Hand-over after the server customer's visit

They build rack servers and want an 800 W redundant hot-swap power module in the common CRPS format. Two share the load, and either must carry the server alone. A technician swaps one while the server runs. Volume is 200,000 a year. Complete factory cost should stay under 50 euros.

**Fixed by the server**
- Body in the bay: 73.5 wide, 40 high, 185 mm long. The bay roof is at about 40.4 mm.
- Rear card edge: 2 x 25 contacts at 2.54 mm, 1.6 mm thick, standing out 11.5 mm. On both faces, contacts 1 to 9 are return and 10 to 18 are 12 V.
- The bay catches a tooth on the module's right side, seen from the aisle. It stands out 2 to 3 mm, with its back 9.5 mm behind the service face and about 23 mm up.
- Mains: IEC 60320 C14 inlet, 10 A, on the aisle side.
- Air runs from the server side to the aisle. The module moves its own.

**Electrical**
- 100 to 240 V AC or 240 V DC in.
- 12 V at 65 A and 12 V standby at 3 A, 800 W in all.
- 12 V holds for 10 ms after the mains fails.
- At least 90% efficient at 230 V and full load.
- Safety to IEC 62368-1. The case must bond to the bay roof before any contact mates.

**Use**
- Intake air up to 40 °C; exhaust at most 20 °C warmer, also at 100 V.
- Swapped by hand without tools. Release takes 5 to 20 N; the pull can reach 100 N.
- The module must not unlatch with its cord plugged in, and the cord must not work loose.
- Mass at most 0.9 kg; technicians handle these at arm's length.

# The design

**What the numbers ask for**

At 90% efficiency, 800 W out means 889 W in, so 89 W may be lost. At 100 V that is 8.9 A, inside the inlet's 10 A. The 65 A spreads over 18 fingers per pole, 3.6 A each. The mechanical cases are a 100 N pull and a thumb on the release.

**Sharing a 73.5 mm service face**

The fan, inlet and release all need the aisle side. A fan at the rear loses: at 40 mm it fills the height, and the board has to leave there 6.8 mm above the underside.

I put a 40 x 40 x 28 fan at the left. An upright inlet, with its 27 mm body beside the fan, would leave 3.5 mm before the right wall. The latch slot needs 5.9 mm. Turned on its side, the inlet body is 19.8 mm wide and the latch fits.

The case is 37.4 mm high inside, less than the fan, so the fan stands in windows in floor and cover. A 36 mm fan would fit between the sheets but has a fifth less area.

**Power in a straight line**

Mains enters at the front and 12 V leaves at the rear. The filter comes first, then boost stage, bulk capacitor and resonant switches side by side, then transformer and rectifiers, so on the board mains and output copper meet only at one barrier.

Output diodes dropping 0.5 V would lose 33 W at 65 A, over a third of the allowance. I use MOSFET rectifiers behind a resonant half bridge.

Hold-up takes about 8.6 J for 10 ms. A 470 µF capacitor at 400 V then falls to about 351 V. The 16:1 transformer is at unity gain at 384 V, so the stage must lift by 1.09. With 220 µF the bus would fall to 286 V and ask for 1.34. The can is 25.4 x 60 mm and lies down, as there is only 29.5 mm between board and cover.

**Moving 85 W of heat**

At 100 V I expect about 85 W of loss. Held to a 20 °C rise, that needs 85 / (1.13 x 1005 x 20) = 3.7 l/s of air at 40 °C. The grille's 28 openings of 7.9 x 5.6 mm give 12.4 cm², so air enters at 3.0 m/s. The fan is rated at 28 CFM (13 l/s) free and 600 Pa.

The bridge, boost switch and boost diode lose 14, 12 and 3 W into one extruded aluminium sink 60 mm long. At an estimated 1.6 K/W, still to be tested, it runs 46 °C above its air. The two resonant switches have their own 25 mm sink. Two copper bars stand on the rectifiers' drains in the air stream; another bar and a longer return bar share the output current with the foil.

**A steel case that stays flush**

Aluminium sheet of equal stiffness would be about 1.15 mm thick and dearer. The cost aim settles it: pre-galvanised DX51D coil, 0.8 mm, needs no plating after the press. The mass limit stops me going thicker. The case uses about 42,500 mm² of sheet, so 1.2 mm would add 0.13 kg and take the module from 0.78 to 0.91 kg.

Behind the fan the tray walls step in 0.9 mm, and the 0.8 mm cover laps over them with 0.1 mm play. The outside stays at 73.5 mm. The rear grille belongs to the cover, so the board drops straight into the tray and the grille closes down over its card edge, 2 mm clear.

The boost sink stands 1.7 mm from the left wall and 1.6 mm from the cover. Polycarbonate films of 0.25 mm insulate floor, walls and roof.

Four stainless fingers on the cover rise to 41.2 mm, and the bay roof presses them down. They enter the bay with about 50 mm still to travel; the contacts mate only in the last 11.5 mm.

**Pulling through the fan guard**

A separate guard and handle bracket would cost two more pieces. I press guard, spokes and handle ears from the front panel and spot-weld it into the tray.

The right ear hangs on a strip 3.7 mm wide between the fan opening and the inlet notch. With 50 N midway between fan screws 32 mm apart and the ends held, the moment is 200 N·mm. At 1.2 mm thick that is 225 MPa; at the case's 0.8 mm it would be 507 MPa. Hence 1.2 mm S355.

The handle is a 1 mm stainless bail with a glass-filled nylon bar moulded over it. It swings 146° on two shoulder rivets, and wave washers hold it where it is put. A hook-and-loop strap on the bar ties the cord.

**A latch that the plug blocks**

A sliding bolt needs a guide, a spring and a knob. One hardened stainless leaf, 1 x 10.8 mm, does the work of all but the knob. It is riveted inside the right wall, with its tooth 2.8 mm out through a window.

The thumb presses 84 mm ahead of the front rivet. The free leaf leans out 1.5°, so the tooth seats firmly; bringing it flush takes about 10 N. Stress at the rivet hole is then about 700 MPa, which calls for hardened strip.

The grip moves toward the inlet. A plug as wide as its 16.3 mm recess stops it after 3.3 mm, when the tooth still stands more than 1 mm out.

**Making 200,000 a year**

- Tray, panel, cover, leaf, grounding spring, bail and bars come from progressive dies. This asks for one thickness per piece, bend reliefs, and drawn collars for threads. The four collars are countersunk afterwards, because the screw heads are deeper than the cover.
- Grip and handle bar are injection moulded, with draft.
- Films, thermal pad and labels are cut on steel-rule dies.
- Heat sinks are extruded, sawn, drilled and tapped.
- The boards are FR4; the main board has four layers of 70 µm copper.

Fan, inlet, lamp, magnetics, semiconductors, standoffs, rivets and screws are bought.

**Order of assembly**

1. Build the board: press in the bars, fit sinks with their devices, then the large parts and the control card; solder.
2. Rivet standoffs into the tray and weld in the panel. Rivet the handle while nothing stands before the panel, then the latch leaf.
3. Stick in the floor and wall films and screw down the board, with the inlet already wired to it.
4. Slide in the inlet; fit earth lead and lamp.
5. Screw on the fan, with the handle swung out for the lower screws. Push on the grip.
6. Stake the grounding spring to the cover, stick in the roof film, close the cover and drive four screws.
7. Add the cover's labels and the strap.

**Check against the brief**

- Body: met, 73.5 x 40 x 185 mm without the tooth and the sprung fingers. The fan uses all of the height. In front of the bay, the rolled strap passes the floor line by about 1 mm when the handle is folded down, and the roof line when it is folded up.
- Card edge: met in outline, 1.6 mm thick, 11.5 mm out and wide enough for 2 x 25 contacts. Their layout is to be checked on the board's artwork.
- Tooth: met, 2.8 mm out, back at 9.5 mm, 23.2 mm up.
- Inlet and air direction: met, a 10 A C14 inlet in the service face and a fan that blows toward the aisle.
- Swap without tools: met; strap, plug, handle and grip need only fingers.
- Release force: about 10 N, to be tested. The slot edge stops the leaf only about 0.2 mm after the tooth is flush. The tolerances of leaf, tooth and slot must be added up, and the slot widened if they use that up.
- Blocking by the plug: to be tested with the customer's cords. Cord retention: to be tested.
- 100 N pull: to be tested. If the strip's ends turn freely, its stress doubles to 450 MPa, above yield. How firmly they are held has to be worked out before release; with free ends the panel needs 1.5 mm, which gives 288 MPa.
- Mass: not shown yet. The model comes to 0.78 kg against 0.9 kg, but lacks the rectifiers and other small board parts, whose mass is to be added.
- Output, load sharing, swapping under power, input range, hold-up and efficiency: to be tested. I expect 66 W of loss at 230 V, or 92%.
- Exhaust rise: to be tested at 100 V. I expect the boost sink at about 100 °C then, and the bridge on it hotter still; the junction temperatures need working out before the sink is settled.
- Earth before contacts: met by position; bond resistance to be tested.
- IEC 62368-1: to be tested. The neutral wire's pad lies 2.5 mm in front of the floor film and relies on air alone; the film must reach under it, or the clearance be shown to suffice.
- 50 euros: not costed; it takes quotes for the bought parts and a costing of the made ones. Steel coil and the pressed-in guard serve it; countersinking the collars costs an extra operation.

design.py (build123d, millimetres) builds the pieces and their assembly, and ends with product, the parts list, where each made piece names the folder of its shop programs. Part 1 of 2:

FILE: design.py
"""800 W hot-swap server power module. x across, y from the service end to the card edge, z up."""
from math import cos, radians, sin, tan

from build123d import *


# Case: CRPS bay, 73.5 x 40 x 185
W, L, H = 73.5, 185, 39
T, R = 0.8, 0.7  # sheet, inside bend radius
BEND = T + R
RELIEF = 1
STEP_Y, STEP_Z, STEP_ANGLE = 30, 27.8, 30  # behind the fan the walls step in under the cover
WALL_H, LIP_H, SKIRT_Z = 33, 37.3, 29.8
COVER_PLAY = 0.1
STEP = T + COVER_PLAY  # from the outside of the cover to the walls under it
KEY_YS, KEY_L, KEY_H, NOTCH_W = (76, 174), 8.4, 38.8, 2.4  # tabs of the right wall, in notches of the cover
SILL_H, GRILLE_Z = 4.3, 10.4  # the card edge passes between them, 2 or more clear of each
RETURN_W, RETURN_Z = 3.9, (7, 25.5)  # the walls turn in behind the grille
VENT_W, VENT_H, VENT_PITCH, VENT_COUNT = 7.9, 5.6, (9.66, 6.9), (7, 4)
RECESS_X, RECESS_DEPTH = 7, 0.3
RECESSES = [(59.5, 79, 170), (47, 70, 76.5)]  # width, front and rear; a land parts the two under the part label
SINK_D, SINK_HOLE, SINK_CONE = 5.2, 4.1, 100  # countersinks for the standoffs
HEAD_D, HEAD_H, HEAD_HOLE, HEAD_CONE = 5.5, 1.1, 4.35, 90  # undercut countersunk M3
COLLAR_H, MOUTH_D = 1, 4  # the mouth of a tapped collar takes what the cover leaves of the head
TOP_SCREW = (68.1, 5.6)  # set back 1 from the panel's bend
SIDE_SCREW_Z, LEFT_SCREW_YS, RIGHT_SCREW_YS = 33.6, (45, 160), (160,)

# Front panel: thicker and stronger than the case, as it carries the handle
PANEL_T, PANEL_R, PANEL_RELIEF = 1.2, 1, 1.3
PANEL_BEND = PANEL_T + PANEL_R
TAB_X, TAB_L, WELD_L = 64.4, 10, 11

# Fan 40 x 40 x 28, holes 32 apart, and its guard
FAN, FAN_L, FAN_HOLES, FAN_X, FAN_Z = 40, 28, 32, 22.2, 20
FAN_WINDOW, FLOOR_WINDOW, WINDOW_L = 39.6, 37.8, PANEL_T + FAN_L + 0.4
GUARD_W, GUARD_H, HUB_D, PAD_R, SPOKE_W = 33.4, 35, 20.4, 4.6, 1.8
SPOKE = [(-16, 12.4), (-8.6, 11), (-3.8, 7.6)]

# Handle
PIVOT_Y, PIVOT_D, TAIL_D, EAR_SPAN, EAR_R = -4.8, 3, 2.4, 33.8, 3.6
EYE_X = EAR_SPAN / 2 - PANEL_T  # inner face of an ear
BAIL_T, BAIL_W, EYE_R, CRANK_AT, CRANK = 1, 6, 4.5, 5.4, 2.2
BAR_W, BAR_DEPTH, BAR_T, LEG_T, LEG_TOP, REACH = 39.2, 9, 3.4, 4, 9.8, 18
HANDLE_TILT, HANDLE_FOLDED = 31, 17
WAVE_D, WAVE_T, WAVE_FREE, WAVE_GAP = 7, 0.25, 0.9, 0.7  # the rivet's shoulder sets the gap, in which the washer presses with 30 N
ROLL_AT, ROLL_R, TAPE_T = 12.2, 7.3, 1.1

# Inlet: IEC 60320 C14
INLET_X, INLET_Z, INLET_FLANGE, INLET_BODY, INLET_L = 53.9, 20.6, (23.6, 30, 3), (19.8, 27), 15.5
PINS, PIN_L, EARTH_PIN_L, INLET_FLOOR, TAG_L = [(2, -7), (2, 7), (-2, 0)], 12, 15, 13, 6  # live, neutral, earth; with earth on top, live is at the left
INLET_PLAY = 0.2
LAMP_X, LAMP_Z, LAMP_D, LED_D, HOLDER_L = 69.5, 28.2, 4, 2.9, 3

# Latch
LEAF_T, LEAF_R, LEAF_Z, LEAF_W, LEAF_END = 1, 1.5, 15.8, 10.8, 72
LEAF_ROOT, LEAF_RIVET_YS, RIVET_D, RIVET_HEAD = 55, (59, 67.5), 2.5, 3.7  # the rivets are flush at both ends
LEAF_FREE = 1.5  # degrees that the free leaf leans out from its root; the wall holds it straight
SLOT_X, SLOT_Z, LATCH_STROKE = 66.8, (10, 24.1), 5
TOOTH_Y, TOOTH_L, TOOTH_OUT = 9.5, 10, 2.8  # CRPS bay: stands behind an edge of the bay's wall
JOG_Y, JOG_X, GRIP_ANGLE, GRIP_AT = -6.5, 66.7, 10, 3
GRIP_L, GRIP_H, GRIP_T, TONGUE_L, TONGUE_W = 21.5, 14, 3.8, 9.5, 8
BARB, BARB_AT, BARB_RISE = 3, 4.4, 8.5
SLOT = (TONGUE_L + 0.2, TONGUE_W + 0.2, LEAF_T + 0.2)  # in the grip

# Grounding spring
SPRING_T, SPRING_R, FINGER_W, FINGER_XS = 0.15, 0.8, 4.6, (-12.7, -4.65, 4.65, 12.7)
WINDOW, WINDOW_Y, CREST_YS, CREST_H = (5.7, 12.2), 49.1, (51.2, 49.6), 2.2  # the bay's roof, at about 40.4, presses the crests down
PEG_Y, PEG_PITCH, PEG_D, PEG_H, FLARE_D, FLARE_T = 61, 15, 2, 0.85, 3.6, 0.3

# Boards
BOARD_T, BOARD_Z, BOARD_X, BOARD_Y, NOSE = 1.6, 6.8, 3, (31, 182.8), (52, 19)
BOARD_TOP = BOARD_Z + BOARD_T
EDGE_W, EDGE_OUT, EDGE_PITCH, EDGE_WAYS = 64.8, 11.5, 2.54, 25  # CRPS card edge, 2 x 25
POSTS, EARTH_POST = [(7, 35.5), (66, 24), (7, 145), (66.5, 121.5), (7, 178), (66.5, 178)], (46.8, 26)
CARD_X, CARD_Y, CARD_L, CARD_H, CARD_T, CARD_LIFT = 41.6, 74, 39.5, 26.5, 1.2, 0.5
HEADER_WAYS, HEADER_PITCH, HEADER_Z = [*range(16), 17, 18], 2, 4  # one way is left out before the high side
HEADER_NETS = "VLINE RN PGND G1 VS HOT1 HOT2 VAUX ON RELAY TX DIS FB CS PGND GL GH HB"
FILM_T, FILM_Y, FILM_NOTCH, WALL_FILM = 0.25, (31.5, 183), (22, 11), (82, 36.5)  # the wall films stand above the walls and meet the roof film
WALL_FILM_SEATS = [(STEP + T, 93), (W - T - LEAF_T, LEAF_ROOT + WALL_FILM[0] / 2)]  # the right one also covers the root of the latch leaf
ROOF_FILM, ROOF_FILM_Y, ROOF_NOTCH = (69.3, 98), 100, (18.5, 67)
LABEL_T, BADGE_T = 0.1, 1

# Bus bars: two stand in the air stream on the rectifiers' drains and cool them, two share the 65 A with the foil
BUS_T, BUS_H, BUS_PITCH, BUS_END, BUS_HOLE = 1.2, 18, 3.8, 1.5, 2.2
BUS_LEG = 1.95  # press fit, 0.09 over the hole across the corners: it holds the bar upright, and the solder rises along the flats
BUS_LEGS = {"Bus bar": 3, "Return bar": 5}
BUS_SEATS = {"Bus bar": [(19, 152.7, 0), (31, 152.7, 0), (39.6, 157.4, 90)], "Return bar": [(17.6, 173.4, 90)]}  # x, y, angle

# Heat sinks
SPINE, FIN_L, FIN_T, FIN_GAP, SCREW_GAP, FOOT = 3.5, 8.3, 0.9, 1.8, 3.6, 4.5
FINS_BELOW, FINS_ABOVE = 5, 2
GAPS = [FIN_GAP] * FINS_BELOW + [SCREW_GAP] + [FIN_GAP] * FINS_ABOVE
FOOT_X, FOOT_END = -7, 5
DEVICE_Z = FOOT + FINS_BELOW * (FIN_GAP + FIN_T) + SCREW_GAP / 2  # the shoulders of a TO-247's leads stay above the board
PFC_SINK, PFC_SINK_L, BRIDGE_Y, SWITCH_Y, DIODE_Y = (15.2, 86), 60, -18, 2.5, 17.5
LLC_SINK, LLC_SINK_L, LLC_YS = (34.5, 104), 25, (-6.2, 6.2)
PAD_T = 0.3
CAN_D, CAN_L, CAN_Z = 25.4, 60, 13.2
BOOST_CHOKE, RING_LIFT, CHOKE_BASE_T = (27.5, 15, 24), 0.5, 2  # diameter, width, length of the base
WRAP_T = 0.2  # three layers of polyester tape on the boost choke

# Leads of the large parts, as (x, y, diameter) about each part's origin, and where the parts stand
LEADS = {
    "Filter choke": [(4, -7.5, 1), (-4, -7.5, 1), (4, 7.5, 1), (-4, 7.5, 1)],
    "Boost choke": [(-4, -10, 1.2), (4, 10, 1.2)],
    "Bulk capacitor": [(5, 31.8, 1), (-5, 31.8, 1)],
    "Transformer": [(1.8, -14.5, 1.2), (-4.7, -14.5, 1.2)] + [(x + k * 3.2, 14.5, 1.8) for x in (-10.6, 0, 10.6) for k in (-1, 0, 1)],
    "Standby transformer": [(x, -9, 0.7) for x in (-7.5, -2.5, 3, 7)] + [(x, 10, 0.7) for x in (2.5, 7)],
    "Bridge rectifier": [(2.4, (k - 1.5) * 5.08, 1.1) for k in range(4)],
    "Boost switch": [(2.6, k * 5.45, 1.2) for k in (-1, 0, 1)],
    "Boost diode": [(2.8, k * 2.54, 0.8) for k in (-1, 1)],
    "Resonant switch": [(2.8, -2.54, 0.8), (6.4, 0, 0.8), (2.8, 2.54, 0.8)],
    "Header": [(0, (k - HEADER_WAYS[-1] / 2) * HEADER_PITCH, 0.5) for k in HEADER_WAYS],
}
SEATS = {
    "Filter choke": [(41.5, 43), (19.9, 43)],
    "Boost choke": [(30.7, 75.5)],
    "Bulk capacitor": [(56.5, 84.5)],
    "Transformer": [(30.2, 134.5)],  # clear of the air's way into the boost sink
    "Standby transformer": [(57.2, 137)],
    "Bridge rectifier": [(PFC_SINK[0], PFC_SINK[1] + BRIDGE_Y)],
    "Boost switch": [(PFC_SINK[0] + PAD_T, PFC_SINK[1] + SWITCH_Y)],
    "Boost diode": [(PFC_SINK[0], PFC_SINK[1] + DIODE_Y)],
    "Resonant switch": [(LLC_SINK[0], LLC_SINK[1] + y) for y in LLC_YS],
    "Header": [(CARD_X - HEADER_PITCH / 2, CARD_Y)],
}
LEAD_PLAY, LEAD_L = 0.3, 2.8
PACKAGES = {  # width, height, thickness, thickness at the screw, hole below the top, length of the leads' shoulders
    "Bridge rectifier": (22, 18.5, 3.5, 3.5, 3.5, 2.5), "Boost switch": (16, 21, 5, 5, 6.1, 4.4),
    "Boost diode": (10.2, 15.9, 4.7, 2.7, 3.3, 3.3), "Resonant switch": (10.2, 15.9, 4.7, 2.7, 3.3, 3.3)}
FEET = [(x + FOOT_X, y + s * (length / 2 - FOOT_END)) for (x, y), length in ((PFC_SINK, PFC_SINK_L), (LLC_SINK, LLC_SINK_L)) for s in (-1, 1)]
LUG_OUT, LUG_H = 5.5, 7.5  # the earth lug is bent up
LIVE_PAD, NEUTRAL_PAD, FAN_PLUG, LAMP_PLUG = (65.5, 33), (55, 29), (67.2, 160), (67.2, 170)

LOW = (Align.CENTER, Align.CENTER, Align.MIN)
HIGH = (Align.CENTER, Align.CENTER, Align.MAX)
FRONT = Plane.XZ  # sketches in x, z; extrudes toward the aisle
SINK_DEPTH = (SINK_D - SINK_HOLE) / 2 / tan(radians(SINK_CONE / 2))
GRIP_PLANE = Plane((JOG_X, JOG_Y, LEAF_Z), (sin(radians(GRIP_ANGLE)), -cos(radians(GRIP_ANGLE)), 0), (-cos(radians(GRIP_ANGLE)), -sin(radians(GRIP_ANGLE)), 0))
GRIP_SEAT = GRIP_PLANE.location * Pos(GRIP_AT, 0, 0)


def section(points, t, r):
    """The section of a bent strip, from the corners of its middle line."""
    points = [Vector(p) for p in points]
    with BuildSketch() as strip:
        with BuildLine():
            start = points[0]
            for before, corner, after in zip(points, points[1:], points[2:]):
                into, out = (corner - before).normalized(), (after - corner).normalized()
                setback = (r + t / 2) * tan(radians(into.get_angle(out)) / 2)
                Line(start, corner - into * setback)
                start = corner + out * setback
                TangentArc(corner - into * setback, start, tangent=into)
            Line(start, points[-1])
        trace(line_width=t)
    return strip.sketch


def block(xs, ys, zs, mode=Mode.SUBTRACT):
    """A box between limits; it cuts unless told otherwise."""
    with Locations((min(xs), min(ys), min(zs))):
        Box(*(max(v) - min(v) for v in (xs, ys, zs)), align=Align.MIN, mode=mode)


def about(middle, size):
    return middle - size / 2, middle + size / 2


def on_left(y, z, depth=0):
    return Plane((depth, y, z), z_dir=(-1, 0, 0)).location


def on_right(y, z, depth=0):
    return Plane((W - depth, y, z), z_dir=(1, 0, 0)).location


def on_front(x, z, y=0):
    return FRONT.location * Pos(x, z, -y)


def side_screws(depth=0):
    return [on_left(y, SIDE_SCREW_Z, depth) for y in LEFT_SCREW_YS] + [on_right(y, SIDE_SCREW_Z, depth) for y in RIGHT_SCREW_YS]


def collars(places, d=3, h=COLLAR_H, t=T):
    """Extruded holes, drawn away from the face that each place lies on."""
    with Locations(*places):
        Cylinder((d + t) / 2, t + h, align=HIGH)
        Cylinder(d / 2, t + h, align=HIGH, mode=Mode.SUBTRACT)


def countersinks(places, d=SINK_D, hole=SINK_HOLE, cone=SINK_CONE):
    with Locations(*places):
        CounterSinkHole(hole / 2, d / 2, T, cone)


def leads(name, top=2):
    for x, y, d in LEADS[name]:
        with Locations((x, y, -LEAD_L)):
            Cylinder(d / 2, LEAD_L + top, align=LOW)


def make_tray():
    step = STEP_Z + STEP / tan(radians(STEP_ANGLE))
    plain = [(T / 2, WALL_H), (T / 2, T / 2)]
    stepped = [(STEP + T / 2, KEY_H), (STEP + T / 2, step), (T / 2, STEP_Z), (T / 2, T / 2)]
    with BuildPart() as tray:
        for wall, start, end in ((plain, 0, STEP_Y), (stepped, STEP_Y, L)):
            with BuildSketch(FRONT.offset(-start)):
                add(section(wall + [(W - x, z) for x, z in wall[::-1]], T, R))
            extrude(amount=start - end)
        block((0, W), (STEP_Y, STEP_Y + RELIEF), (STEP_Z - 1.3, H))
        block((0, W), (0, L), (LIP_H, H))
        for y in KEY_YS:
            block((W - STEP - T, W - STEP), about(y, KEY_L), (LIP_H, KEY_H), Mode.ADD)
        # Sill under the card edge
        block((BEND, W - BEND), (L - BEND, L), (0, T))
        for x in (BEND, W - BEND - RELIEF):
            block((x, x + RELIEF), (L - BEND - RELIEF / 2, L), (0, T))
        with BuildSketch(Plane.YZ.offset(BEND + RELIEF)):
            add(section([(L - 3, T / 2), (L - T / 2, T / 2), (L - T / 2, SILL_H)], T, R))
        extrude(amount=W - 2 * (BEND + RELIEF))
        # Returns behind the grille
        for x in (0, W - T):
            block((x, x + T), (L - STEP - BEND, L), RETURN_Z)
            for z in (RETURN_Z[0] - RELIEF, RETURN_Z[1]):
                block((x, x + T), (L - STEP - BEND - RELIEF / 2, L), (z, z + RELIEF))
        with BuildSketch(Plane.XY.offset(RETURN_Z[0])):
            add(section([(T / 2, L - 4), (T / 2, L - STEP - T / 2), (RETURN_W, L - STEP - T / 2)], T, R))
            mirror(about=Plane.YZ.offset(W / 2))
        extrude(amount=RETURN_Z[1] - RETURN_Z[0])
        block(about(FAN_X, FLOOR_WINDOW), (0, WINDOW_L), (0, T))
        block((W - T, W), about(TOOTH_Y + TOOTH_L / 2, TOOTH_L + 0.8), about(LEAF_Z + LEAF_W / 2 + LEAF_R, 3))
        countersinks([Pos(*p) * Rot(180, 0, 0) for p in [*POSTS, EARTH_POST]])  # for the standoffs
        collars(side_screws(STEP))
        countersinks(side_screws(STEP), MOUTH_D, 3, HEAD_CONE)
        countersinks([on_right(y, LEAF_Z) for y in LEAF_RIVET_YS], RIVET_HEAD, RIVET_D + 0.1)
    return tray.part


def peg_places():
    return [Pos(W / 2 + s * PEG_PITCH / 2, PEG_Y, H) for s in (-1, 1)]


def make_cover(staked=True):
    top, lip_w = H - T / 2, INLET_BODY[0] - 0.2
    with BuildPart() as cover:
        with BuildSketch(FRONT):
            add(section([(T / 2, SKIRT_Z), (T / 2, top), (W - T / 2, top), (W - T / 2, SKIRT_Z)], T, R))
        extrude(amount=-L)
        block((0, W), (0, STEP_Y + 0.2), (0, WALL_H))
        block(about(FAN_X, FAN_WINDOW), (0, WINDOW_L), (H - T, H))
        block((FAN_X, INLET_X + lip_w / 2 + RELIEF), (0, BEND), (H - T, H))
        fillet(cover.edges().filter_by(Axis.Z).filter_by(lambda e: (e.center() - (FAN_X + FAN_WINDOW / 2, BEND, top)).length < 0.1), 1.5)
        # Lip that holds the inlet down
        with BuildSketch(Plane.YZ.offset(INLET_X - lip_w / 2)):
            add(section([(3, top), (T / 2, top), (T / 2, INLET_Z + INLET_BODY[1] / 2 + INLET_PLAY)], T, R))
        extrude(amount=lip_w)
        block(about(INLET_X, 9), (0, 2.2), (36.2, H))
        # Rear grille
        block((BEND, W - BEND), (L - BEND, L), (H - T, H))
        for x in (BEND, W - BEND - T):
            block((x, x + T), (L - BEND - RELIEF / 2, L), (H - T, H))
        with BuildSketch(Plane.YZ.offset(BEND + T)):
            add(section([(L - 3, top), (L - T / 2, top), (L - T / 2, GRILLE_Z)], T, R))
        extrude(amount=W - 2 * (BEND + T))
        with BuildSketch(FRONT.offset(-L)):
            with Locations((W / 2, H - T - VENT_H / 2 - 1.5 * VENT_PITCH[1])), GridLocations(*VENT_PITCH, *VENT_COUNT):
                RectangleRounded(VENT_W, VENT_H, 0.5)
            with Locations((W / 2, H - 1)), GridLocations(VENT_PITCH[0], 0, VENT_COUNT[0], 1):
                Rectangle(VENT_W, 2)
        extrude(amount=BEND + 0.1, mode=Mode.SUBTRACT)
        for y in KEY_YS:
            block((W - NOTCH_W, W), about(y, KEY_L + 0.6), (LIP_H - 0.3, H))
        with BuildSketch(Plane.XY.offset(H)):
            with Locations(*[(W / 2 + x, WINDOW_Y) for x in FINGER_XS]):
                RectangleRounded(*WINDOW, 0.5)
        extrude(amount=-T, mode=Mode.SUBTRACT)
        # Recess for the labels
        for z, mode in ((H - T, Mode.ADD), (H, Mode.SUBTRACT)):
            with BuildSketch(Plane.XY.offset(z - RECESS_DEPTH)):
                for width, front, rear in RECESSES:
                    with Locations((RECESS_X, front)):
                        RectangleRounded(width, rear - front, 1, align=Align.MIN)
            extrude(amount=RECESS_DEPTH, taper=-45, mode=mode)
        countersinks([Pos(*TOP_SCREW, H), *side_screws()], HEAD_D, HEAD_HOLE, HEAD_CONE)
        # Hollow pegs, flared over the grounding spring
        collars(peg_places(), PEG_D, SPRING_T + FLARE_T if staked else PEG_H)
        if staked:
            with Locations(*peg_places()), Locations((0, 0, -T - SPRING_T)):
                Cylinder(FLARE_D / 2, FLARE_T, align=HIGH)
                Cylinder(PEG_D / 2, FLARE_T, align=HIGH, mode=Mode.SUBTRACT)
    return cover.part


def guard_opening():
    root = EAR_SPAN / 2 + PANEL_R
    ear_l = -PIVOT_Y - PANEL_R + 2.3  # from an ear's root to its eye, laid flat
    with BuildSketch() as spoke:
        with BuildLine():
            ThreePointArc(*SPOKE)
        trace(line_width=SPOKE_W)
    with BuildSketch() as opening:
        Rectangle(GUARD_W, GUARD_H)
        Circle(HUB_D / 2, mode=Mode.SUBTRACT)
        with GridLocations(FAN_HOLES, FAN_HOLES, 2, 2):
            Circle(PAD_R, mode=Mode.SUBTRACT)
        with PolarLocations(0, 4):
            add(spoke.sketch, mode=Mode.SUBTRACT)
        fillet(opening.vertices(), 0.7)
        with GridLocations(2 * (root - ear_l), 0, 2, 1):  # the ears are cut from here
            Circle(EAR_R + PANEL_RELIEF)
        with GridLocations(2 * root - 5, 0, 2, 1):
            RectangleRounded(5, 2 * (EAR_R + PANEL_RELIEF), 1.2)
    return opening.sketch

def make_front_panel():
    t, r = PANEL_T, PANEL_R
    notch, sill = about(INLET_X, INLET_BODY[0] + 2 * INLET_PLAY), INLET_Z - INLET_BODY[1] / 2
    low, high = about(FAN_X, FLOOR_WINDOW - 0.6)
    left, foot_x, foot_z, head = T + PANEL_BEND, FAN_X + FAN / 2 + 1, T + PANEL_BEND, H - T - PANEL_BEND
    with BuildPart() as panel:
        with BuildSketch(FRONT):
            Polygon((left, T), (low, T), (low, 0), (high, 0), (high, T), (foot_x - PANEL_RELIEF, T), (foot_x - PANEL_RELIEF, foot_z), (W - T, foot_z),
                    (W - T, SLOT_Z[0]), (SLOT_X, SLOT_Z[0]), (SLOT_X, SLOT_Z[1]), (W - T, SLOT_Z[1]), (W - T, head), (notch[1], head),
                    (notch[1], sill), (notch[0], sill), (notch[0], 35), (FAN_X + 17.5, FAN), (FAN_X - 17.5, FAN), (left, 37.8), align=None)
            with Locations((FAN_X, FAN_Z)):
                add(guard_opening(), mode=Mode.SUBTRACT)
                with GridLocations(FAN_HOLES, FAN_HOLES, 2, 2):
                    Circle(1.9, mode=Mode.SUBTRACT)
            with Locations((LAMP_X, LAMP_Z)):
                Circle(LAMP_D / 2 + 0.05, mode=Mode.SUBTRACT)
        extrude(amount=-t)
        # Flanges for the spot welds
        with BuildSketch(Plane.XY.offset(foot_z)):
            add(section([(left + 0.5, t / 2), (T + t / 2, t / 2), (T + t / 2, WELD_L)], t, r))
        extrude(amount=WALL_H - foot_z)
        with BuildSketch(Plane.YZ.offset(foot_x)):
            add(section([(t / 2, foot_z + 0.5), (t / 2, T + t / 2), (WELD_L, T + t / 2)], t, r))
        extrude(amount=W - BEND - 0.2 - foot_x)
        # Tab for the cover's screw
        with BuildSketch(Plane.YZ.offset(TAB_X)):
            add(section([(t / 2, head - 0.5), (t / 2, H - T - t / 2), (TAB_L, H - T - t / 2)], t, r))
        extrude(amount=W - BEND - TAB_X)
        collars([Pos(*TOP_SCREW, H - T)], t=t)
        countersinks([Pos(*TOP_SCREW, H - T)], MOUTH_D, 3, HEAD_CONE)
        # Ears for the handle
        for s in (-1, 1):
            x = FAN_X + s * (EYE_X + t / 2)
            with BuildSketch(Plane.XY.offset(FAN_Z)):
                add(section([(x + s * (r + t / 2 + 0.2), t / 2), (x, t / 2), (x, PIVOT_Y)], t, r))
            extrude(amount=EAR_R, both=True)
            with Locations(on_right(PIVOT_Y, FAN_Z, W - x)):
                Cylinder(EAR_R, t)
                Cylinder(TAIL_D / 2 + 0.05, t, mode=Mode.SUBTRACT)
    return panel.part


def make_bail(pierced=True):
    """The handle's steel core. It turns about x and hangs toward -z."""
    eye, bottom = EYE_X - BAIL_T / 2, BAR_T / 2 - REACH
    arm = [(eye, 0), (eye, -CRANK_AT), (eye + CRANK, -CRANK_AT - CRANK / tan(radians(STEP_ANGLE))), (eye + CRANK, bottom)]
    with BuildPart() as bail:
        with BuildSketch(FRONT):
            add(section(arm + [(-x, z) for x, z in arm[::-1]], BAIL_T, BAIL_T))
        extrude(amount=BAIL_W / 2, both=True)
        with Locations(*[Plane.YZ.offset(s * eye).location for s in (-1, 1)]):
            Cylinder(EYE_R, BAIL_T)
            if pierced:
                Cylinder(PIVOT_D / 2 + 0.08, BAIL_T, mode=Mode.SUBTRACT)
    return bail.part


def make_handle_bar():
    with BuildPart() as bar:
        with BuildSketch(FRONT) as outline:
            with Locations((0, -LEG_TOP)):
                Rectangle(BAR_W, REACH - LEG_TOP, align=(Align.CENTER, Align.MAX))
                fillet(outline.vertices().group_by(Axis.Y)[0], 3.5)
                Rectangle(BAR_W - 2 * LEG_T, REACH - LEG_TOP - BAR_T, align=(Align.CENTER, Align.MAX), mode=Mode.SUBTRACT)
            fillet(outline.vertices().filter_by_position(Axis.Y, *about(BAR_T - REACH, 0.1)), 0.8)
        extrude(amount=BAR_DEPTH / 2, taper=1)
        fillet(bar.faces().sort_by(Axis.Y)[0].edges(), 0.5)
        mirror(about=FRONT)
        add(make_bail(), mode=Mode.SUBTRACT)
    return bar.part


def make_strap():
    """A hook-and-loop tie, rolled up round the bar: wide head, band and round tip."""
    with BuildPart() as strap:
        for layer, (x, width) in enumerate(((1.5, 19), (1.5, 14))):
            with BuildSketch(Plane.YZ.offset(x)):
                Circle(ROLL_R + (layer + 1) * TAPE_T)
                Circle(ROLL_R + layer * TAPE_T, mode=Mode.SUBTRACT)
            extrude(amount=width / 2, both=True)
        with BuildPart() as tip:
            with BuildSketch(Plane.YZ):
                Circle(ROLL_R + 3 * TAPE_T)
                Circle(ROLL_R + 2 * TAPE_T - 0.1, mode=Mode.SUBTRACT)
            extrude(amount=8, both=True)
            with Locations(Pos(-1, 0, 0) * Rot(108, 0, 0)):
                Cylinder(5.5, 15, align=LOW, mode=Mode.INTERSECT)
    return strap.part


def make_latch_leaf():
    x, top = W - T - LEAF_T / 2, LEAF_Z + LEAF_W / 2
    tip = GRIP_PLANE.from_local_coords((GRIP_AT + TONGUE_L, 0, 0))
    with BuildPart() as leaf:
        with BuildSketch(Plane.XY.offset(LEAF_Z)):
            add(section([(x, LEAF_END), (x, JOG_Y), (JOG_X, JOG_Y), (tip.X, tip.Y)], LEAF_T, LEAF_R))
        extrude(amount=LEAF_W / 2, both=True)
        # Tooth: square toward the aisle, a ramp toward the bay
        with BuildSketch(FRONT.offset(-TOOTH_Y)):
            add(section([(x, top - 1), (x, top + LEAF_R + LEAF_T / 2), (W + TOOTH_OUT, top + LEAF_R + LEAF_T / 2)], LEAF_T, LEAF_R))
        extrude(amount=-TOOTH_L)
        with BuildSketch(Plane.XY.offset(top)):
            Polygon((W + TOOTH_OUT, TOOTH_Y + 3.5), (W + TOOTH_OUT, TOOTH_Y + TOOTH_L), (W, TOOTH_Y + TOOTH_L), align=None)
        extrude(amount=LEAF_R + LEAF_T, mode=Mode.SUBTRACT)
        with Locations(*[on_left(y, LEAF_Z, W - T - LEAF_T) for y in LEAF_RIVET_YS]):
            CounterSinkHole(RIVET_D / 2 + 0.05, RIVET_HEAD / 2, LEAF_T, SINK_CONE)
        # Tongue and lanced barb for the grip
        with BuildSketch(Plane(GRIP_SEAT)):
            with GridLocations(0, TONGUE_W + 4, 1, 2):
                Rectangle(TONGUE_L + 1, 4, align=(Align.MIN, Align.CENTER))
        extrude(amount=1, both=True, mode=Mode.SUBTRACT)
        with Locations(GRIP_SEAT * Pos(BARB_AT + BARB, 0, 0)):
            Box(BARB, BARB, LEAF_T, align=(Align.MAX, Align.CENTER, Align.CENTER), mode=Mode.SUBTRACT)
            with Locations(Rot(0, BARB_RISE, 0) * Pos(0.1, 0, 0)):
                Box(BARB + 0.1, BARB, LEAF_T, align=(Align.MAX, Align.CENTER, Align.CENTER))
    return leaf.part


def make_latch_grip():
    """x runs along the leaf's tongue, +z faces the handle."""
    with BuildPart() as grip:
        with BuildSketch() as outline:
            Rectangle(GRIP_L, GRIP_H, align=(Align.MIN, Align.CENTER))
            fillet(outline.vertices().group_by(Axis.X)[-1], 3)
            fillet(outline.vertices().group_by(Axis.X)[0], 1.5)
        extrude(amount=GRIP_T / 2, taper=2)
        fillet(grip.faces().sort_by(Axis.Z)[-1].edges(), 0.9)
        mirror(about=Plane.XY)
        with BuildSketch(Plane.XY.offset(LEAF_T / 2 + 0.1)):  # the barb clicks into this window
            with Locations((BARB_AT - 0.15, 0)):
                Rectangle(BARB + 1, BARB + 1.5, align=(Align.MIN, Align.CENTER))
        extrude(amount=GRIP_T / 2, taper=-2, mode=Mode.SUBTRACT)
        with BuildSketch(Plane.XY.offset(-LEAF_T / 2)):  # hollow for the thumb
            with Locations((GRIP_L - 5.8, 0)):
                RectangleRounded(7, GRIP_H - 5, 1.5)
        extrude(amount=-GRIP_T / 2, taper=-20, mode=Mode.SUBTRACT)
        Box(*SLOT, align=(Align.MIN, Align.CENTER, Align.CENTER), mode=Mode.SUBTRACT)
    return grip.part


def make_grounding_spring():
    base, crest = H - T - SPRING_T / 2, H + CREST_H - SPRING_T / 2
    front, rear = about(WINDOW_Y, WINDOW[1])
    finger = [(PEG_Y, base), (rear - 0.5, base), (CREST_YS[0], crest), (CREST_YS[1], crest), (front + 0.4, base), (front - 1.5, base)]
    with BuildPart() as spring:
        for x in FINGER_XS:
            with BuildSketch(Plane.YZ.offset(W / 2 + x)):
                add(section(finger, SPRING_T, SPRING_R))
            extrude(amount=FINGER_W / 2, both=True)
        with BuildSketch(Plane.XY.offset(H - T)):
            with Locations((W / 2, PEG_Y)):
                RectangleRounded(2 * FINGER_XS[-1] + FINGER_W + 3, 6, 1)
        extrude(amount=-SPRING_T)
        with Locations(*peg_places()):
            Hole((PEG_D + T) / 2 + 0.05)
    return spring.part


def make_floor_film():
    """Insulates the board's leads from the tray."""
    with BuildPart() as film:
        with BuildSketch() as outline:
            with Locations((W / 2, sum(FILM_Y) / 2)):
                Rectangle(W - 2 * BEND, FILM_Y[1] - FILM_Y[0])
            with Locations(*[(0 if x < W / 2 else W, y) for x, y in POSTS]):
                Rectangle(*FILM_NOTCH, mode=Mode.SUBTRACT)
            fillet(outline.vertices(), 2)
        extrude(amount=FILM_T)
    return film.part


def make_sheet(width, length, r, t):
    with BuildPart() as sheet:
        with BuildSketch():
            RectangleRounded(width, length, r)
        extrude(amount=t)
    return sheet.part


def make_wall_film():
    return make_sheet(*WALL_FILM, 2, FILM_T)


def make_roof_film():
    """Covers the live heat sinks and keeps clear of the grounding spring."""
    with BuildPart() as film:
        with BuildSketch() as outline:
            with Locations((W / 2, ROOF_FILM_Y)):
                Rectangle(*ROOF_FILM)
            with Locations(ROOF_NOTCH):
                Rectangle(W, L, align=(Align.MIN, Align.MAX), mode=Mode.SUBTRACT)
            fillet(outline.vertices(), 2)
        extrude(amount=FILM_T)
    return film.part


def make_rating_label():
    return make_sheet(58, 83.5, 1, LABEL_T)


def make_part_label():
    return make_sheet(42.5, 13.5, 1, LABEL_T)


def make_serial_label():
    return make_sheet(8.2, 33, 1, LABEL_T)


def make_hub_label():
    with BuildPart() as label:
        Cylinder(HUB_D / 2 - 0.2, BADGE_T, align=LOW)
    return label.part


def make_thermal_pad():
    """Insulates the boost switch from its sink."""
    with BuildPart() as pad:
        with BuildSketch():
            with Locations((0, -4)):
                RectangleRounded(18.5, 24, 1)
            Circle(1.6, mode=Mode.SUBTRACT)
        extrude(amount=PAD_T)
    return pad.part


def sink_profile():
    """The devices lie on x = 0; the foot stands back from their leads."""
    with BuildSketch() as profile:
        Rectangle(SPINE + FIN_L, FOOT + sum(GAPS) + len(GAPS) * FIN_T, align=(Align.MAX, Align.MIN))
        chamfer(profile.vertices().group_by(Axis.Y)[0].sort_by(Axis.X)[-1], 1.5)
        for k, gap in enumerate(GAPS):
            with Locations((-SPINE, FOOT + sum(GAPS[:k]) + k * FIN_T)):
                Rectangle(FIN_L, gap, align=(Align.MAX, Align.MIN), mode=Mode.SUBTRACT)
        fillet(profile.vertices(), 0.4)
    return profile.sketch


def make_sink(length, device_ys):
    with BuildPart() as sink:
        with BuildSketch(FRONT):
            add(sink_profile())
        extrude(amount=length / 2, both=True)
        with Locations(*[Plane.YZ.location * Pos(y, DEVICE_Z) for y in device_ys]):
            Cylinder(1.5, SPINE, align=HIGH, mode=Mode.SUBTRACT)
        with Locations(*[(FOOT_X, s * (length / 2 - FOOT_END)) for s in (-1, 1)]):
            Cylinder(1.5, FOOT, align=LOW, mode=Mode.SUBTRACT)
    return sink.part


def make_boost_sink():
    return make_sink(PFC_SINK_L, (BRIDGE_Y, SWITCH_Y, DIODE_Y))


def make_resonant_sink():
    return make_sink(LLC_SINK_L, LLC_YS)


def bus_legs(name, angle=0):
    """The legs of a bar, about its middle."""
    spots = [(k - (BUS_LEGS[name] - 1) / 2) * BUS_PITCH for k in range(BUS_LEGS[name])]
    return [(u * cos(radians(angle)), u * sin(radians(angle))) for u in spots]


def make_bar(name):
    """Stands on z = 0, its legs in the board."""
    legs = bus_legs(name)
    with BuildPart() as bar:
        with BuildSketch(FRONT) as outline:
            Rectangle(2 * (legs[-1][0] + BUS_END), BUS_H, align=(Align.CENTER, Align.MIN))
            fillet(outline.vertices().group_by(Axis.Y)[-1], 1.5)
            with Locations(*legs):
                Rectangle(BUS_LEG, LEAD_L, align=(Align.CENTER, Align.MAX))
            fillet(outline.vertices().group_by(Axis.Y)[0], 0.6)
        extrude(amount=BUS_T / 2, both=True)
    return bar.part


def make_bus_bar():
    return make_bar("Bus bar")


def make_return_bar():
    return make_bar("Return bar")


def board_outline():
    (front, rear), edge = BOARD_Y, about(W / 2, EDGE_W)
    tip = L + EDGE_OUT
    return [(BOARD_X, front), (NOSE[0] - 1, front), (NOSE[0], front - 1), NOSE, (W - BOARD_X, NOSE[1]), (W - BOARD_X, rear), (edge[1], rear),
            (edge[1], tip - 0.8), (edge[1] - 0.8, tip), (edge[0] + 0.8, tip), (edge[0], tip - 0.8), (edge[0], rear), (BOARD_X, rear)]


def make_main_board():
    with BuildPart() as board:
        with BuildSketch():
            Polygon(*board_outline(), align=None)
            with Locations(*POSTS, *FEET):
                Circle(1.6, mode=Mode.SUBTRACT)
            with Locations(LIVE_PAD, NEUTRAL_PAD):
                Circle(0.8, mode=Mode.SUBTRACT)
            for name, seats in SEATS.items():
                for x, y, d in LEADS[name]:
                    with Locations(*[(u + x, v + y) for u, v in seats]):
                        Circle((d + LEAD_PLAY) / 2, mode=Mode.SUBTRACT)
            with Locations(*[(u + x, v + y) for name, seats in BUS_SEATS.items() for u, v, angle in seats for x, y in bus_legs(name, angle)]):
                Circle(BUS_HOLE / 2, mode=Mode.SUBTRACT)
        extrude(amount=BOARD_T)
    return board.part


def make_control_card():
    with BuildPart() as card:
        with BuildSketch():
            Rectangle(CARD_L, CARD_H, align=(Align.CENTER, Align.MIN))
            with Locations(*[(-y, HEADER_Z - CARD_LIFT) for _, y, _ in LEADS["Header"]]):
                Circle(0.5, mode=Mode.SUBTRACT)
        extrude(amount=CARD_T)
    return card.part


# Bought parts

def make_header():
    with BuildPart() as header:
        block(about(0, HEADER_PITCH), about(0, (HEADER_WAYS[-1] + 1) * HEADER_PITCH), (0, 2), Mode.ADD)
        leads("Header", HEADER_Z + 0.25)
        with Locations(*[Plane.YZ.location * Pos(y, HEADER_Z) for _, y, _ in LEADS["Header"]]):
            Cylinder(0.22, HEADER_PITCH / 2 + CARD_T + 0.8, align=LOW)
    return header.part


def make_choke(name, d, width, base_l):
    """A wound ring that stands on its base."""
    with BuildPart() as choke:
        with BuildSketch(Plane.YZ):
            with Locations((0, d / 2 + RING_LIFT)):
                Circle(d / 2)
                Circle(d / 6, mode=Mode.SUBTRACT)
        extrude(amount=width / 2, both=True)
        fillet(choke.edges().filter_by(GeomType.CIRCLE), d / 7)
        Box(width, base_l, CHOKE_BASE_T, align=LOW)
        leads(name)
    return choke.part


def make_choke_tape(d, width, base_l):
    """Wound through the ring, all round: insulates the winding from the device screws, the sinks and the control card."""
    middle = Plane.XY.offset(d / 2 + RING_LIFT)
    with BuildPart() as tape:
        with BuildSketch(middle):
            with Locations((0, d / 3)):
                RectangleRounded(width + 2 * WRAP_T, d / 3 + 2 * WRAP_T, d / 7 + WRAP_T)
                RectangleRounded(width, d / 3, d / 7, mode=Mode.SUBTRACT)
        revolve(axis=Axis(middle.origin, middle.x_dir))
        Box(width, base_l, CHOKE_BASE_T, align=LOW, mode=Mode.SUBTRACT)
    return tape.part


def make_bulk_capacitor():
    with BuildPart() as can:
        with Locations((0, 0, CAN_Z)):
            Cylinder(CAN_D / 2, CAN_L, rotation=(90, 0, 0))
        fillet(can.edges().filter_by(GeomType.CIRCLE), 1)
        leads("Bulk capacitor", CAN_Z)
        for x, y, wire in LEADS["Bulk capacitor"]:
            block(about(x, wire + 0.2), (CAN_L / 2 - 1, y + wire), about(CAN_Z, wire), Mode.ADD)
    return can.part


def make_silicone_bed():
    """Holds the free end of the bulk capacitor."""
    with BuildPart() as bed:
        with Locations((0, 14 - CAN_L / 2, 0)):
            Box(16, 20, 3, align=LOW)
        with Locations((0, 0, CAN_Z)):
            Cylinder(CAN_D / 2, CAN_L, rotation=(90, 0, 0), mode=Mode.SUBTRACT)
    return bed.part


def make_transformer(name, width, length, height, core_l):
    """A ferrite frame round an upright coil, on the bobbin's pin rails."""
    # Wound to order with triple-insulated wire, the core taped and 5.5 or more from pin to pin by way of it; core, coil and bobbin as one solid
    with BuildPart() as transformer:
        Box(width, length, 2, align=LOW)
        with Locations((0, 0, 2)):
            Box(width, core_l, height - 2, align=LOW)
        with Locations((0, 0, height / 2 + 1)):
            Box(width * 0.8, core_l, height * 0.6, mode=Mode.SUBTRACT)
            Cylinder(width * 0.38, height * 0.62)
        leads(name)
    return transformer.part


def make_device(name):
    """A power semiconductor with its back on x = 0."""
    width, height, thick, tab, drop, shoulder = PACKAGES[name]
    top = DEVICE_Z + drop
    with BuildPart() as device:
        block((0, tab), about(0, width), (top - height, top), Mode.ADD)
        block((0, thick), about(0, width), (top - height, DEVICE_Z - 3.4), Mode.ADD)
        with Locations(Plane.YZ.location * Pos(0, DEVICE_Z)):
            Hole(1.65)
        leads(name, top - height + 0.5)
        for x, y, d in LEADS[name]:
            block((2, x + d / 2 + 0.1), about(y, d + 0.2), about(top - height, 1.2), Mode.ADD)
            block(about(x, 0.6), about(y, 2 * d), (top - height - shoulder, top - height), Mode.ADD)
    return device.part


def make_fan():
    """The outlet lies on z = 0, the inlet toward -z."""
    flange = 3.8
    with BuildPart() as fan:
        with BuildSketch():
            Circle(21.1)
            Rectangle(FAN, FAN, mode=Mode.INTERSECT)
            with GridLocations(FAN_HOLES, FAN_HOLES, 2, 2):
                Circle(3.7)
        extrude(amount=-FAN_L)
        with BuildSketch(Plane.XY, Plane.XY.offset(flange - FAN_L)):
            RectangleRounded(FAN, FAN, 4)
        extrude(amount=-flange)
        chamfer(fan.faces().sort_by(Axis.Z)[-1].outer_wire().edges(), 0.5)  # ordered so, to clear the bend of the panel's flange
        Hole(19)
        with GridLocations(FAN_HOLES, FAN_HOLES, 2, 2):
            Hole(1.4)  # ordered with pilot holes for tapping screws
        with Locations((0, 0, -0.5)):  # motor seat and guide vanes
            Cylinder(10.5, 7, align=HIGH)
            with PolarLocations(14.8, 7, 10), Locations((0, 0, -3.5)):
                Box(9.6, 0.8, 6.5, rotation=(20, 0, 0))
        Cylinder(4, FAN_L - 6, align=HIGH)
    return fan.part


def make_fan_rotor():
    with BuildPart() as rotor:
        with Locations((0, 0, -17.5)):
            with PolarLocations(14, 5):
                Box(10, 0.9, 19, rotation=(-42, 0, 0))
            Cylinder(18.4, 18, mode=Mode.INTERSECT)
            Cylinder(10.5, 18)
        Cylinder(4.05, FAN_L - 5.95, align=HIGH, mode=Mode.SUBTRACT)
    return rotor.part


def make_inlet():
    """IEC 60320 C14. The flange stands on z = 0; ribs behind the sheet leave a groove for it."""
    with BuildPart() as inlet:
        with BuildSketch():
            RectangleRounded(*INLET_FLANGE[:2], 0.8)
        extrude(amount=INLET_FLANGE[2])
        Box(*INLET_BODY, INLET_L, align=HIGH)
        block((-INLET_BODY[0] / 2 - 1.2, INLET_BODY[0] / 2), about(0, INLET_BODY[1] + 3), (-PANEL_T - INLET_PLAY, -PANEL_T - 2), Mode.ADD)
        with BuildSketch(Plane.XY.offset(-INLET_FLOOR)) as recess:
            Rectangle(16.3, 24.25)
            fillet(recess.vertices().group_by(Axis.X)[-1], 2)
            chamfer(recess.vertices().group_by(Axis.X)[0], 4.6)
        extrude(amount=INLET_FLOOR + INLET_FLANGE[2], mode=Mode.SUBTRACT)
        with Locations(*PINS):
            Box(4, 0.8, INLET_L, align=HIGH, mode=Mode.SUBTRACT)
    return inlet.part

def make_inlet_pin(length):
    with BuildPart() as pin:
        Box(4, 2, length, align=LOW)
        chamfer(pin.faces().sort_by(Axis.Z)[-1].edges(), 0.7)
        Box(4, 0.8, INLET_L - INLET_FLOOR + TAG_L, align=HIGH)
    return pin.part


def make_turned(profile):
    with BuildPart() as turned:
        with BuildSketch(FRONT):
            Polygon(*profile, align=None)
        revolve(axis=Axis.Z)
    return turned.part


def make_lamp_holder():
    """Snaps into the panel from the aisle."""
    r, bore = LAMP_D / 2, LED_D / 2 + 0.03
    return make_turned([(bore, -HOLDER_L), (r - 0.1, -HOLDER_L), (r + 0.35, -PANEL_T - 0.05), (r, -PANEL_T - 0.05), (r, 0), (2.9, 0), (2.7, 0.6), (bore, 0.6)])


def make_lamp():
    """Pushed into its holder from inside, so that its plug passes no hole."""
    r = LED_D / 2
    with BuildPart() as lamp:
        add(make_turned([(0, -9), (1.9, -9), (1.9, -HOLDER_L), (r, -HOLDER_L), (r, 1.8), (0, 1.8)]))
        fillet(lamp.edges().filter_by(GeomType.CIRCLE).sort_by(Axis.Z)[-1], 1.2)
    return lamp.part


def cross_recess(top, size, depth):
    with BuildSketch(Plane.XY.offset(top)) as cross:
        Rectangle(size, size / 4)
        Rectangle(size / 4, size)
    with BuildPart() as recess:
        extrude(cross.sketch, -depth)
        with Locations((0, 0, top)):
            Cone(size / 5, size * 0.55, depth, align=HIGH, mode=Mode.INTERSECT)
    return recess.part


def make_pan_screw(d, length, head_d, head_h):
    with BuildPart() as screw:
        Cylinder(head_d / 2, head_h, align=LOW)
        fillet(screw.edges().sort_by(Axis.Z)[-1], head_h * 0.6)
        Cylinder(d / 2, length, align=HIGH)
        add(cross_recess(head_h, d, head_h * 0.7), mode=Mode.SUBTRACT)
    return screw.part


def make_cover_screw():
    with BuildPart() as screw:
        add(make_turned([(0, -4), (1.2, -4), (1.5, -3.7), (1.5, -HEAD_H), (HEAD_D / 2 - HEAD_H, -HEAD_H), (HEAD_D / 2, 0), (0, 0)]))
        add(cross_recess(0, 2.6, 1.2), mode=Mode.SUBTRACT)
    return screw.part


def make_leaf_rivet():
    r, grip = RIVET_D / 2, T + LEAF_T
    cone = (RIVET_HEAD / 2 - r) / tan(radians(SINK_CONE / 2))
    return make_turned([(0, -grip), (RIVET_HEAD / 2, -grip), (r, cone - grip), (r, -cone), (RIVET_HEAD / 2, 0), (0, 0)])


def make_pivot_rivet():
    r, tail, shoulder = PIVOT_D / 2, TAIL_D / 2, WAVE_GAP + BAIL_T
    grip = shoulder + PANEL_T
    return make_turned([(0, -grip), (0.7, -grip), (0.7, -grip - 0.5), (1.9, -grip - 0.5), (1.9, -grip), (tail, -grip), (tail, -shoulder), (r, -shoulder),
                        (r, 0), (3, 0), (2.8, 0.6), (0, 0.7)])


def make_wave_washer():
    """One wave, as high as it stands free: its crown lies under the rivet's head and its rim presses on the bail."""
    with BuildPart() as washer:
        with BuildSketch(FRONT):
            with BuildLine():
                ThreePointArc((-WAVE_D / 2, WAVE_T / 2), (0, WAVE_FREE - WAVE_T / 2), (WAVE_D / 2, WAVE_T / 2))
            trace(line_width=WAVE_T)
        extrude(amount=WAVE_D, both=True)
        Cylinder(WAVE_D / 2 - 0.05, 2 * WAVE_FREE + 1, mode=Mode.INTERSECT)
        Hole(1.6)
    return washer.part


def make_ring(bore, d, t):
    return make_turned([(bore / 2, 0), (d / 2, 0), (d / 2, t), (bore / 2, t)])


def make_post():
    """Its knurled shank is flared into the floor's countersink."""
    return make_turned([(1.5, 0), (SINK_D / 2, 0), (SINK_HOLE / 2, SINK_DEPTH), (SINK_HOLE / 2, T), (2.8, T), (2.8, BOARD_Z), (1.5, BOARD_Z)])


def make_lug():
    """DIN 46234, 11 from the hole to the end; its barrel is bent up."""
    with BuildPart() as lug:
        Cylinder(3, 0.7, align=LOW)
        with BuildSketch(Plane.YZ):
            add(section([(0, 0.35), (-4.3, 0.35), (-4.3, 3)], 0.7, 0.5))
        extrude(amount=1.5, both=True)
        with Locations((0, -LUG_OUT, LUG_H)):
            Cylinder(1.65, 5, align=HIGH)
        Hole(1.6)
    return lug.part


if __name__ == "__main__":
    def seated(name, piece):
        return [Pos(*seat, BOARD_TOP) * piece for seat in SEATS[name]]

    handle = Pos(FAN_X, PIVOT_Y, FAN_Z) * Rot(-HANDLE_TILT, 0, 0)
    fan, inlet = on_front(FAN_X, FAN_Z, PANEL_T), on_front(INLET_X, INLET_Z)
    pivots = [Plane((FAN_X + s * (EYE_X - BAIL_T), PIVOT_Y, FAN_Z), z_dir=(-s, 0, 0)).location for s in (-1, 1)]
    device_screws = [Plane.YZ.location * Pos(y, BOARD_TOP + DEVICE_Z, x + PACKAGES[name][3]) for name in PACKAGES for x, y in SEATS[name]]
    board_screws = [Pos(*p, BOARD_TOP) for p in POSTS] + [Pos(*p, BOARD_Z) * Rot(180, 0, 0) for p in FEET] + [Pos(*EARTH_POST, BOARD_Z + 1.1)]
    post, cover_screw, leaf_rivet, pivot_rivet, wave = make_post(), make_cover_screw(), make_leaf_rivet(), make_pivot_rivet(), make_wave_washer()
    short_screw, long_screw, fan_screw = make_pan_screw(3, 6, 5.6, 2.4), make_pan_screw(3, 10, 5.6, 2.4), make_pan_screw(3.5, 9.5, 6.6, 2.6)
    wall_film, label_z = make_wall_film(), H - RECESS_DEPTH
    assembly = Compound(children=[
        make_tray(),  # Tray-1
        make_front_panel(),  # Front panel-1
        make_cover(),  # Cover-1
        make_grounding_spring(),  # Grounding spring-1
        make_latch_leaf(),  # Latch leaf-1
        GRIP_SEAT * make_latch_grip(),  # Latch grip-1
        *[on_right(y, LEAF_Z) * leaf_rivet for y in LEAF_RIVET_YS],  # Leaf rivet
        handle * make_bail(),  # Handle bail-1
        handle * make_handle_bar(),  # Handle bar-1
        handle * Pos(0, 0, -ROLL_AT) * make_strap(),  # Cord strap-1
        *[place * Pos(0, 0, WAVE_GAP - WAVE_FREE) * wave for place in pivots],  # Wave washer
        *[place * Pos(0, 0, WAVE_GAP) * pivot_rivet for place in pivots],  # Pivot rivet
        fan * make_fan(),  # Fan-1
        fan * make_fan_rotor(),  # Fan rotor-1
        *[on_front(FAN_X, FAN_Z) * place * fan_screw for place in GridLocations(FAN_HOLES, FAN_HOLES, 2, 2)],  # Fan screw
        inlet * make_inlet(),  # Inlet-1
        *[inlet * Pos(*p, -INLET_FLOOR) * make_inlet_pin(PIN_L) for p in PINS[:2]],  # Inlet pin
        inlet * Pos(*PINS[2], -INLET_FLOOR) * make_inlet_pin(EARTH_PIN_L),  # Inlet earth pin-1
        on_front(LAMP_X, LAMP_Z) * make_lamp_holder(),  # Lamp holder-1
        on_front(LAMP_X, LAMP_Z) * make_lamp(),  # Status lamp-1
        *[Pos(*p) * post for p in [*POSTS, EARTH_POST]],  # Standoff
        Pos(*EARTH_POST, BOARD_Z) * make_lug(),  # Earth lug-1
        Pos(*EARTH_POST, BOARD_Z + 0.7) * make_ring(3.2, 6, 0.4),  # Toothed washer-1
        Pos(0, 0, T) * make_floor_film(),  # Floor film-1
        *[Plane((x, y, BEND + WALL_FILM[1] / 2), (0, s, 0), (s, 0, 0)).location * wall_film
          for (x, y), s in zip(WALL_FILM_SEATS, (1, -1))],  # Wall film
        Pos(0, 0, label_z - T - FILM_T) * make_roof_film(),  # Roof film-1
        Pos(0, 0, BOARD_Z) * make_main_board(),  # Main board-1
        Plane((CARD_X + CARD_T, CARD_Y, BOARD_TOP + CARD_LIFT), (0, -1, 0), (-1, 0, 0)).location * make_control_card(),  # Control card-1
        *seated("Header", make_header()),  # Header
        Pos(*PFC_SINK, BOARD_TOP) * make_boost_sink(),  # Boost heat sink-1
        Pos(*LLC_SINK, BOARD_TOP) * make_resonant_sink(),  # Resonant heat sink-1
        Plane.YZ.location * Pos(PFC_SINK[1] + SWITCH_Y, BOARD_TOP + DEVICE_Z, PFC_SINK[0]) * make_thermal_pad(),  # Thermal pad-1
        *seated("Bridge rectifier", make_device("Bridge rectifier")),  # Bridge rectifier
        *seated("Boost switch", make_device("Boost switch")),  # Boost switch
        *seated("Boost diode", make_device("Boost diode")),  # Boost diode
        *seated("Resonant switch", make_device("Resonant switch")),  # Resonant switch
        *seated("Filter choke", make_choke("Filter choke", 21, 12, 19)),  # Filter choke
        *seated("Boost choke", make_choke("Boost choke", *BOOST_CHOKE)),  # Boost choke
        *seated("Boost choke", make_choke_tape(*BOOST_CHOKE)),  # Choke tape
        *seated("Bulk capacitor", make_bulk_capacitor()),  # Bulk capacitor
        *seated("Bulk capacitor", make_silicone_bed()),  # Silicone bed
        *seated("Transformer", make_transformer("Transformer", 32, 33, 26.9, 22)),  # Transformer
        *seated("Standby transformer", make_transformer("Standby transformer", 19.7, 23, 18, 11)),  # Standby transformer
        *[Pos(x, y, BOARD_TOP) * Rot(0, 0, angle) * make_bus_bar() for x, y, angle in BUS_SEATS["Bus bar"]],  # Bus bar
        *[Pos(x, y, BOARD_TOP) * Rot(0, 0, angle) * make_return_bar() for x, y, angle in BUS_SEATS["Return bar"]],  # Return bar
        *[place * long_screw for place in device_screws],  # Device screw
        *[place * short_screw for place in board_screws],  # Board screw
        *[place * cover_screw for place in [Pos(*TOP_SCREW, H), *side_screws()]],  # Cover screw
        Pos(W / 2, 127.5, label_z) * make_rating_label(),  # Rating label-1
        Pos(61.5, 152.7, label_z + LABEL_T) * make_serial_label(),  # Serial label-1
        Pos(29, 78.3, H) * make_part_label(),  # Part label-1
        on_front(FAN_X, FAN_Z) * make_hub_label(),  # Hub label-1
    ])

    def made(name, material, finish, **more):
        return {name: {"folder": name.lower().replace(" ", "_"), "material": material, "finish": finish, **more}}

    def bought(name, what, finish, material, grams, **more):
        return {name: {"bought": what, "finish": finish, "material": material, "grams": grams, **more}}

    def thread(male, start, end):
        return {"male": male, "d": 3, "pitch": 0.5, "from": [0, 0, start], "to": [0, 0, end]}

    def copies(name, *numbers):
        return [f"{name}-{n}" for n in numbers]

    def put(names, way, travel=45, **more):
        return {"put": [names] if isinstance(names, str) else names, "from": way, "travel": travel, **more}

    def wire(d, finish, *points):
        return {"d": d, "finish": finish, "through": [["case", at, way] for at, way in points]}

    UP, DOWN, LEFT, RIGHT, AISLE, BAY = [0, 0, 1], [0, 0, -1], [-1, 0, 0], [1, 0, 0], [0, -1, 0], [0, 1, 0]
    STEEL, FAN_NAME = "galvanised steel DX51D", "fan 40 x 28 12 V 9 W 28 CFM 600 Pa, 4 wires"
    INLET_NAME, ENAMEL = "IEC 60320 C14 inlet 10 A 250 V, slide-in, solder tags", "#b5622d plastic"
    CHOKE_NAME = "powder ring choke 400 uH 10 A, enamelled wire under three layers of polyester tape, loss 8 W"
    live, neutral, earth = [[INLET_X + x, INLET_L + TAG_L - 1, INLET_Z + y] for x, y in PINS]
    magnetics = [*copies("Filter choke", 1, 2), "Boost choke-1", "Transformer-1", "Standby transformer-1", "Bulk capacitor-1"]
    boost, resonant = ["Bridge rectifier-1", "Boost switch-1", "Boost diode-1"], copies("Resonant switch", 1, 2)
    standoffs, bars = copies("Standoff", *range(1, len(POSTS) + 2)), [*copies("Bus bar", 1, 2, 3), "Return bar-1"]
    product = {
        "name": "CRPS redundant server power supply module, 800 W",
        "yearly": 200000,
        "pieces": {
            **made("Tray", STEEL, "zinc steel"),
            **made("Front panel", "structural steel S355", "zinc steel"),
            **made("Cover", STEEL, "zinc steel", set=True),
            **made("Grounding spring", "stainless spring steel 301", "stainless steel", flexible=True),
            **made("Latch leaf", "stainless steel 420", "stainless steel"),
            **made("Latch grip", "PC V0", "#62aecb plastic"),
            **made("Handle bail", "stainless steel 304", "stainless steel"),
            **made("Handle bar", "PA6-GF30 V0", "black plastic"),
            **made("Floor film", "PC V0", "white plastic", flexible=True),
            **made("Wall film", "PC V0", "white plastic", flexible=True),
            **made("Roof film", "PC V0", "white plastic", flexible=True),
            **made("Thermal pad", "silicone", "grey rubber"),  # ceramic-filled, on glass cloth
            **made("Boost heat sink", "aluminium 6063-T6", "aluminium"),
            **made("Resonant heat sink", "aluminium 6063-T6", "aluminium"),
            **made("Bus bar", "copper", "tin"),
            **made("Return bar", "copper", "tin"),
            **made("Main board", "FR4", "green"),
            **made("Control card", "FR4", "green"),
            **made("Rating label", "PET", "#a4a7ad plastic"),
            **made("Serial label", "PET", "#e6e3c8 plastic"),
            **made("Part label", "PET", "white plastic"),
            **made("Hub label", "PET", "#d4d4d2 plastic"),
            **bought("Fan", FAN_NAME, "black plastic", "PBT-GF30 V0", 33),
            **bought("Fan rotor", FAN_NAME, "black plastic", "PBT-GF30 V0", 14),
            **bought("Inlet", INLET_NAME, "black plastic", "PA6-GF30 V0", 7),
            **bought("Inlet pin", INLET_NAME, "nickel", "brass C260", 1),
            **bought("Inlet earth pin", INLET_NAME, "nickel", "brass C260", 1.2),
            **bought("Lamp holder", "snap-in holder for a 3 mm LED", "dark grey plastic", "PA6 V0", 0.1),
            **bought("Status lamp", "green and amber LED 3 mm, 2 V 10 mA, with lead and plug", "grey plastic", "PC V0", 1),
            **bought("Cord strap", "hook-and-loop cable tie 14 x 150", "black fabric", "fabric", 1.5),
            **bought("Header", "right-angle pin header 1 x 19, 2 mm pitch", "black plastic", "brass C260", 1),  # separate pins in a nylon strip
            **bought("Bridge rectifier", "bridge rectifier GBU 25 A 800 V, low drop, loss 14 W", "black plastic", "bakelite", 4),
            **bought("Boost switch", "MOSFET TO-247 600 V 60 mOhm, loss 12 W", "black plastic", "bakelite", 6),
            **bought("Boost diode", "silicon carbide diode TO-220F 650 V 8 A, loss 3 W", "black plastic", "bakelite", 2),
            **bought("Resonant switch", "MOSFET TO-220F 600 V 180 mOhm, loss 3 W", "black plastic", "bakelite", 2),
            **bought("Filter choke", "common-mode choke 2 x 1 mH 10 A, enamelled wire", ENAMEL, "copper", 20),
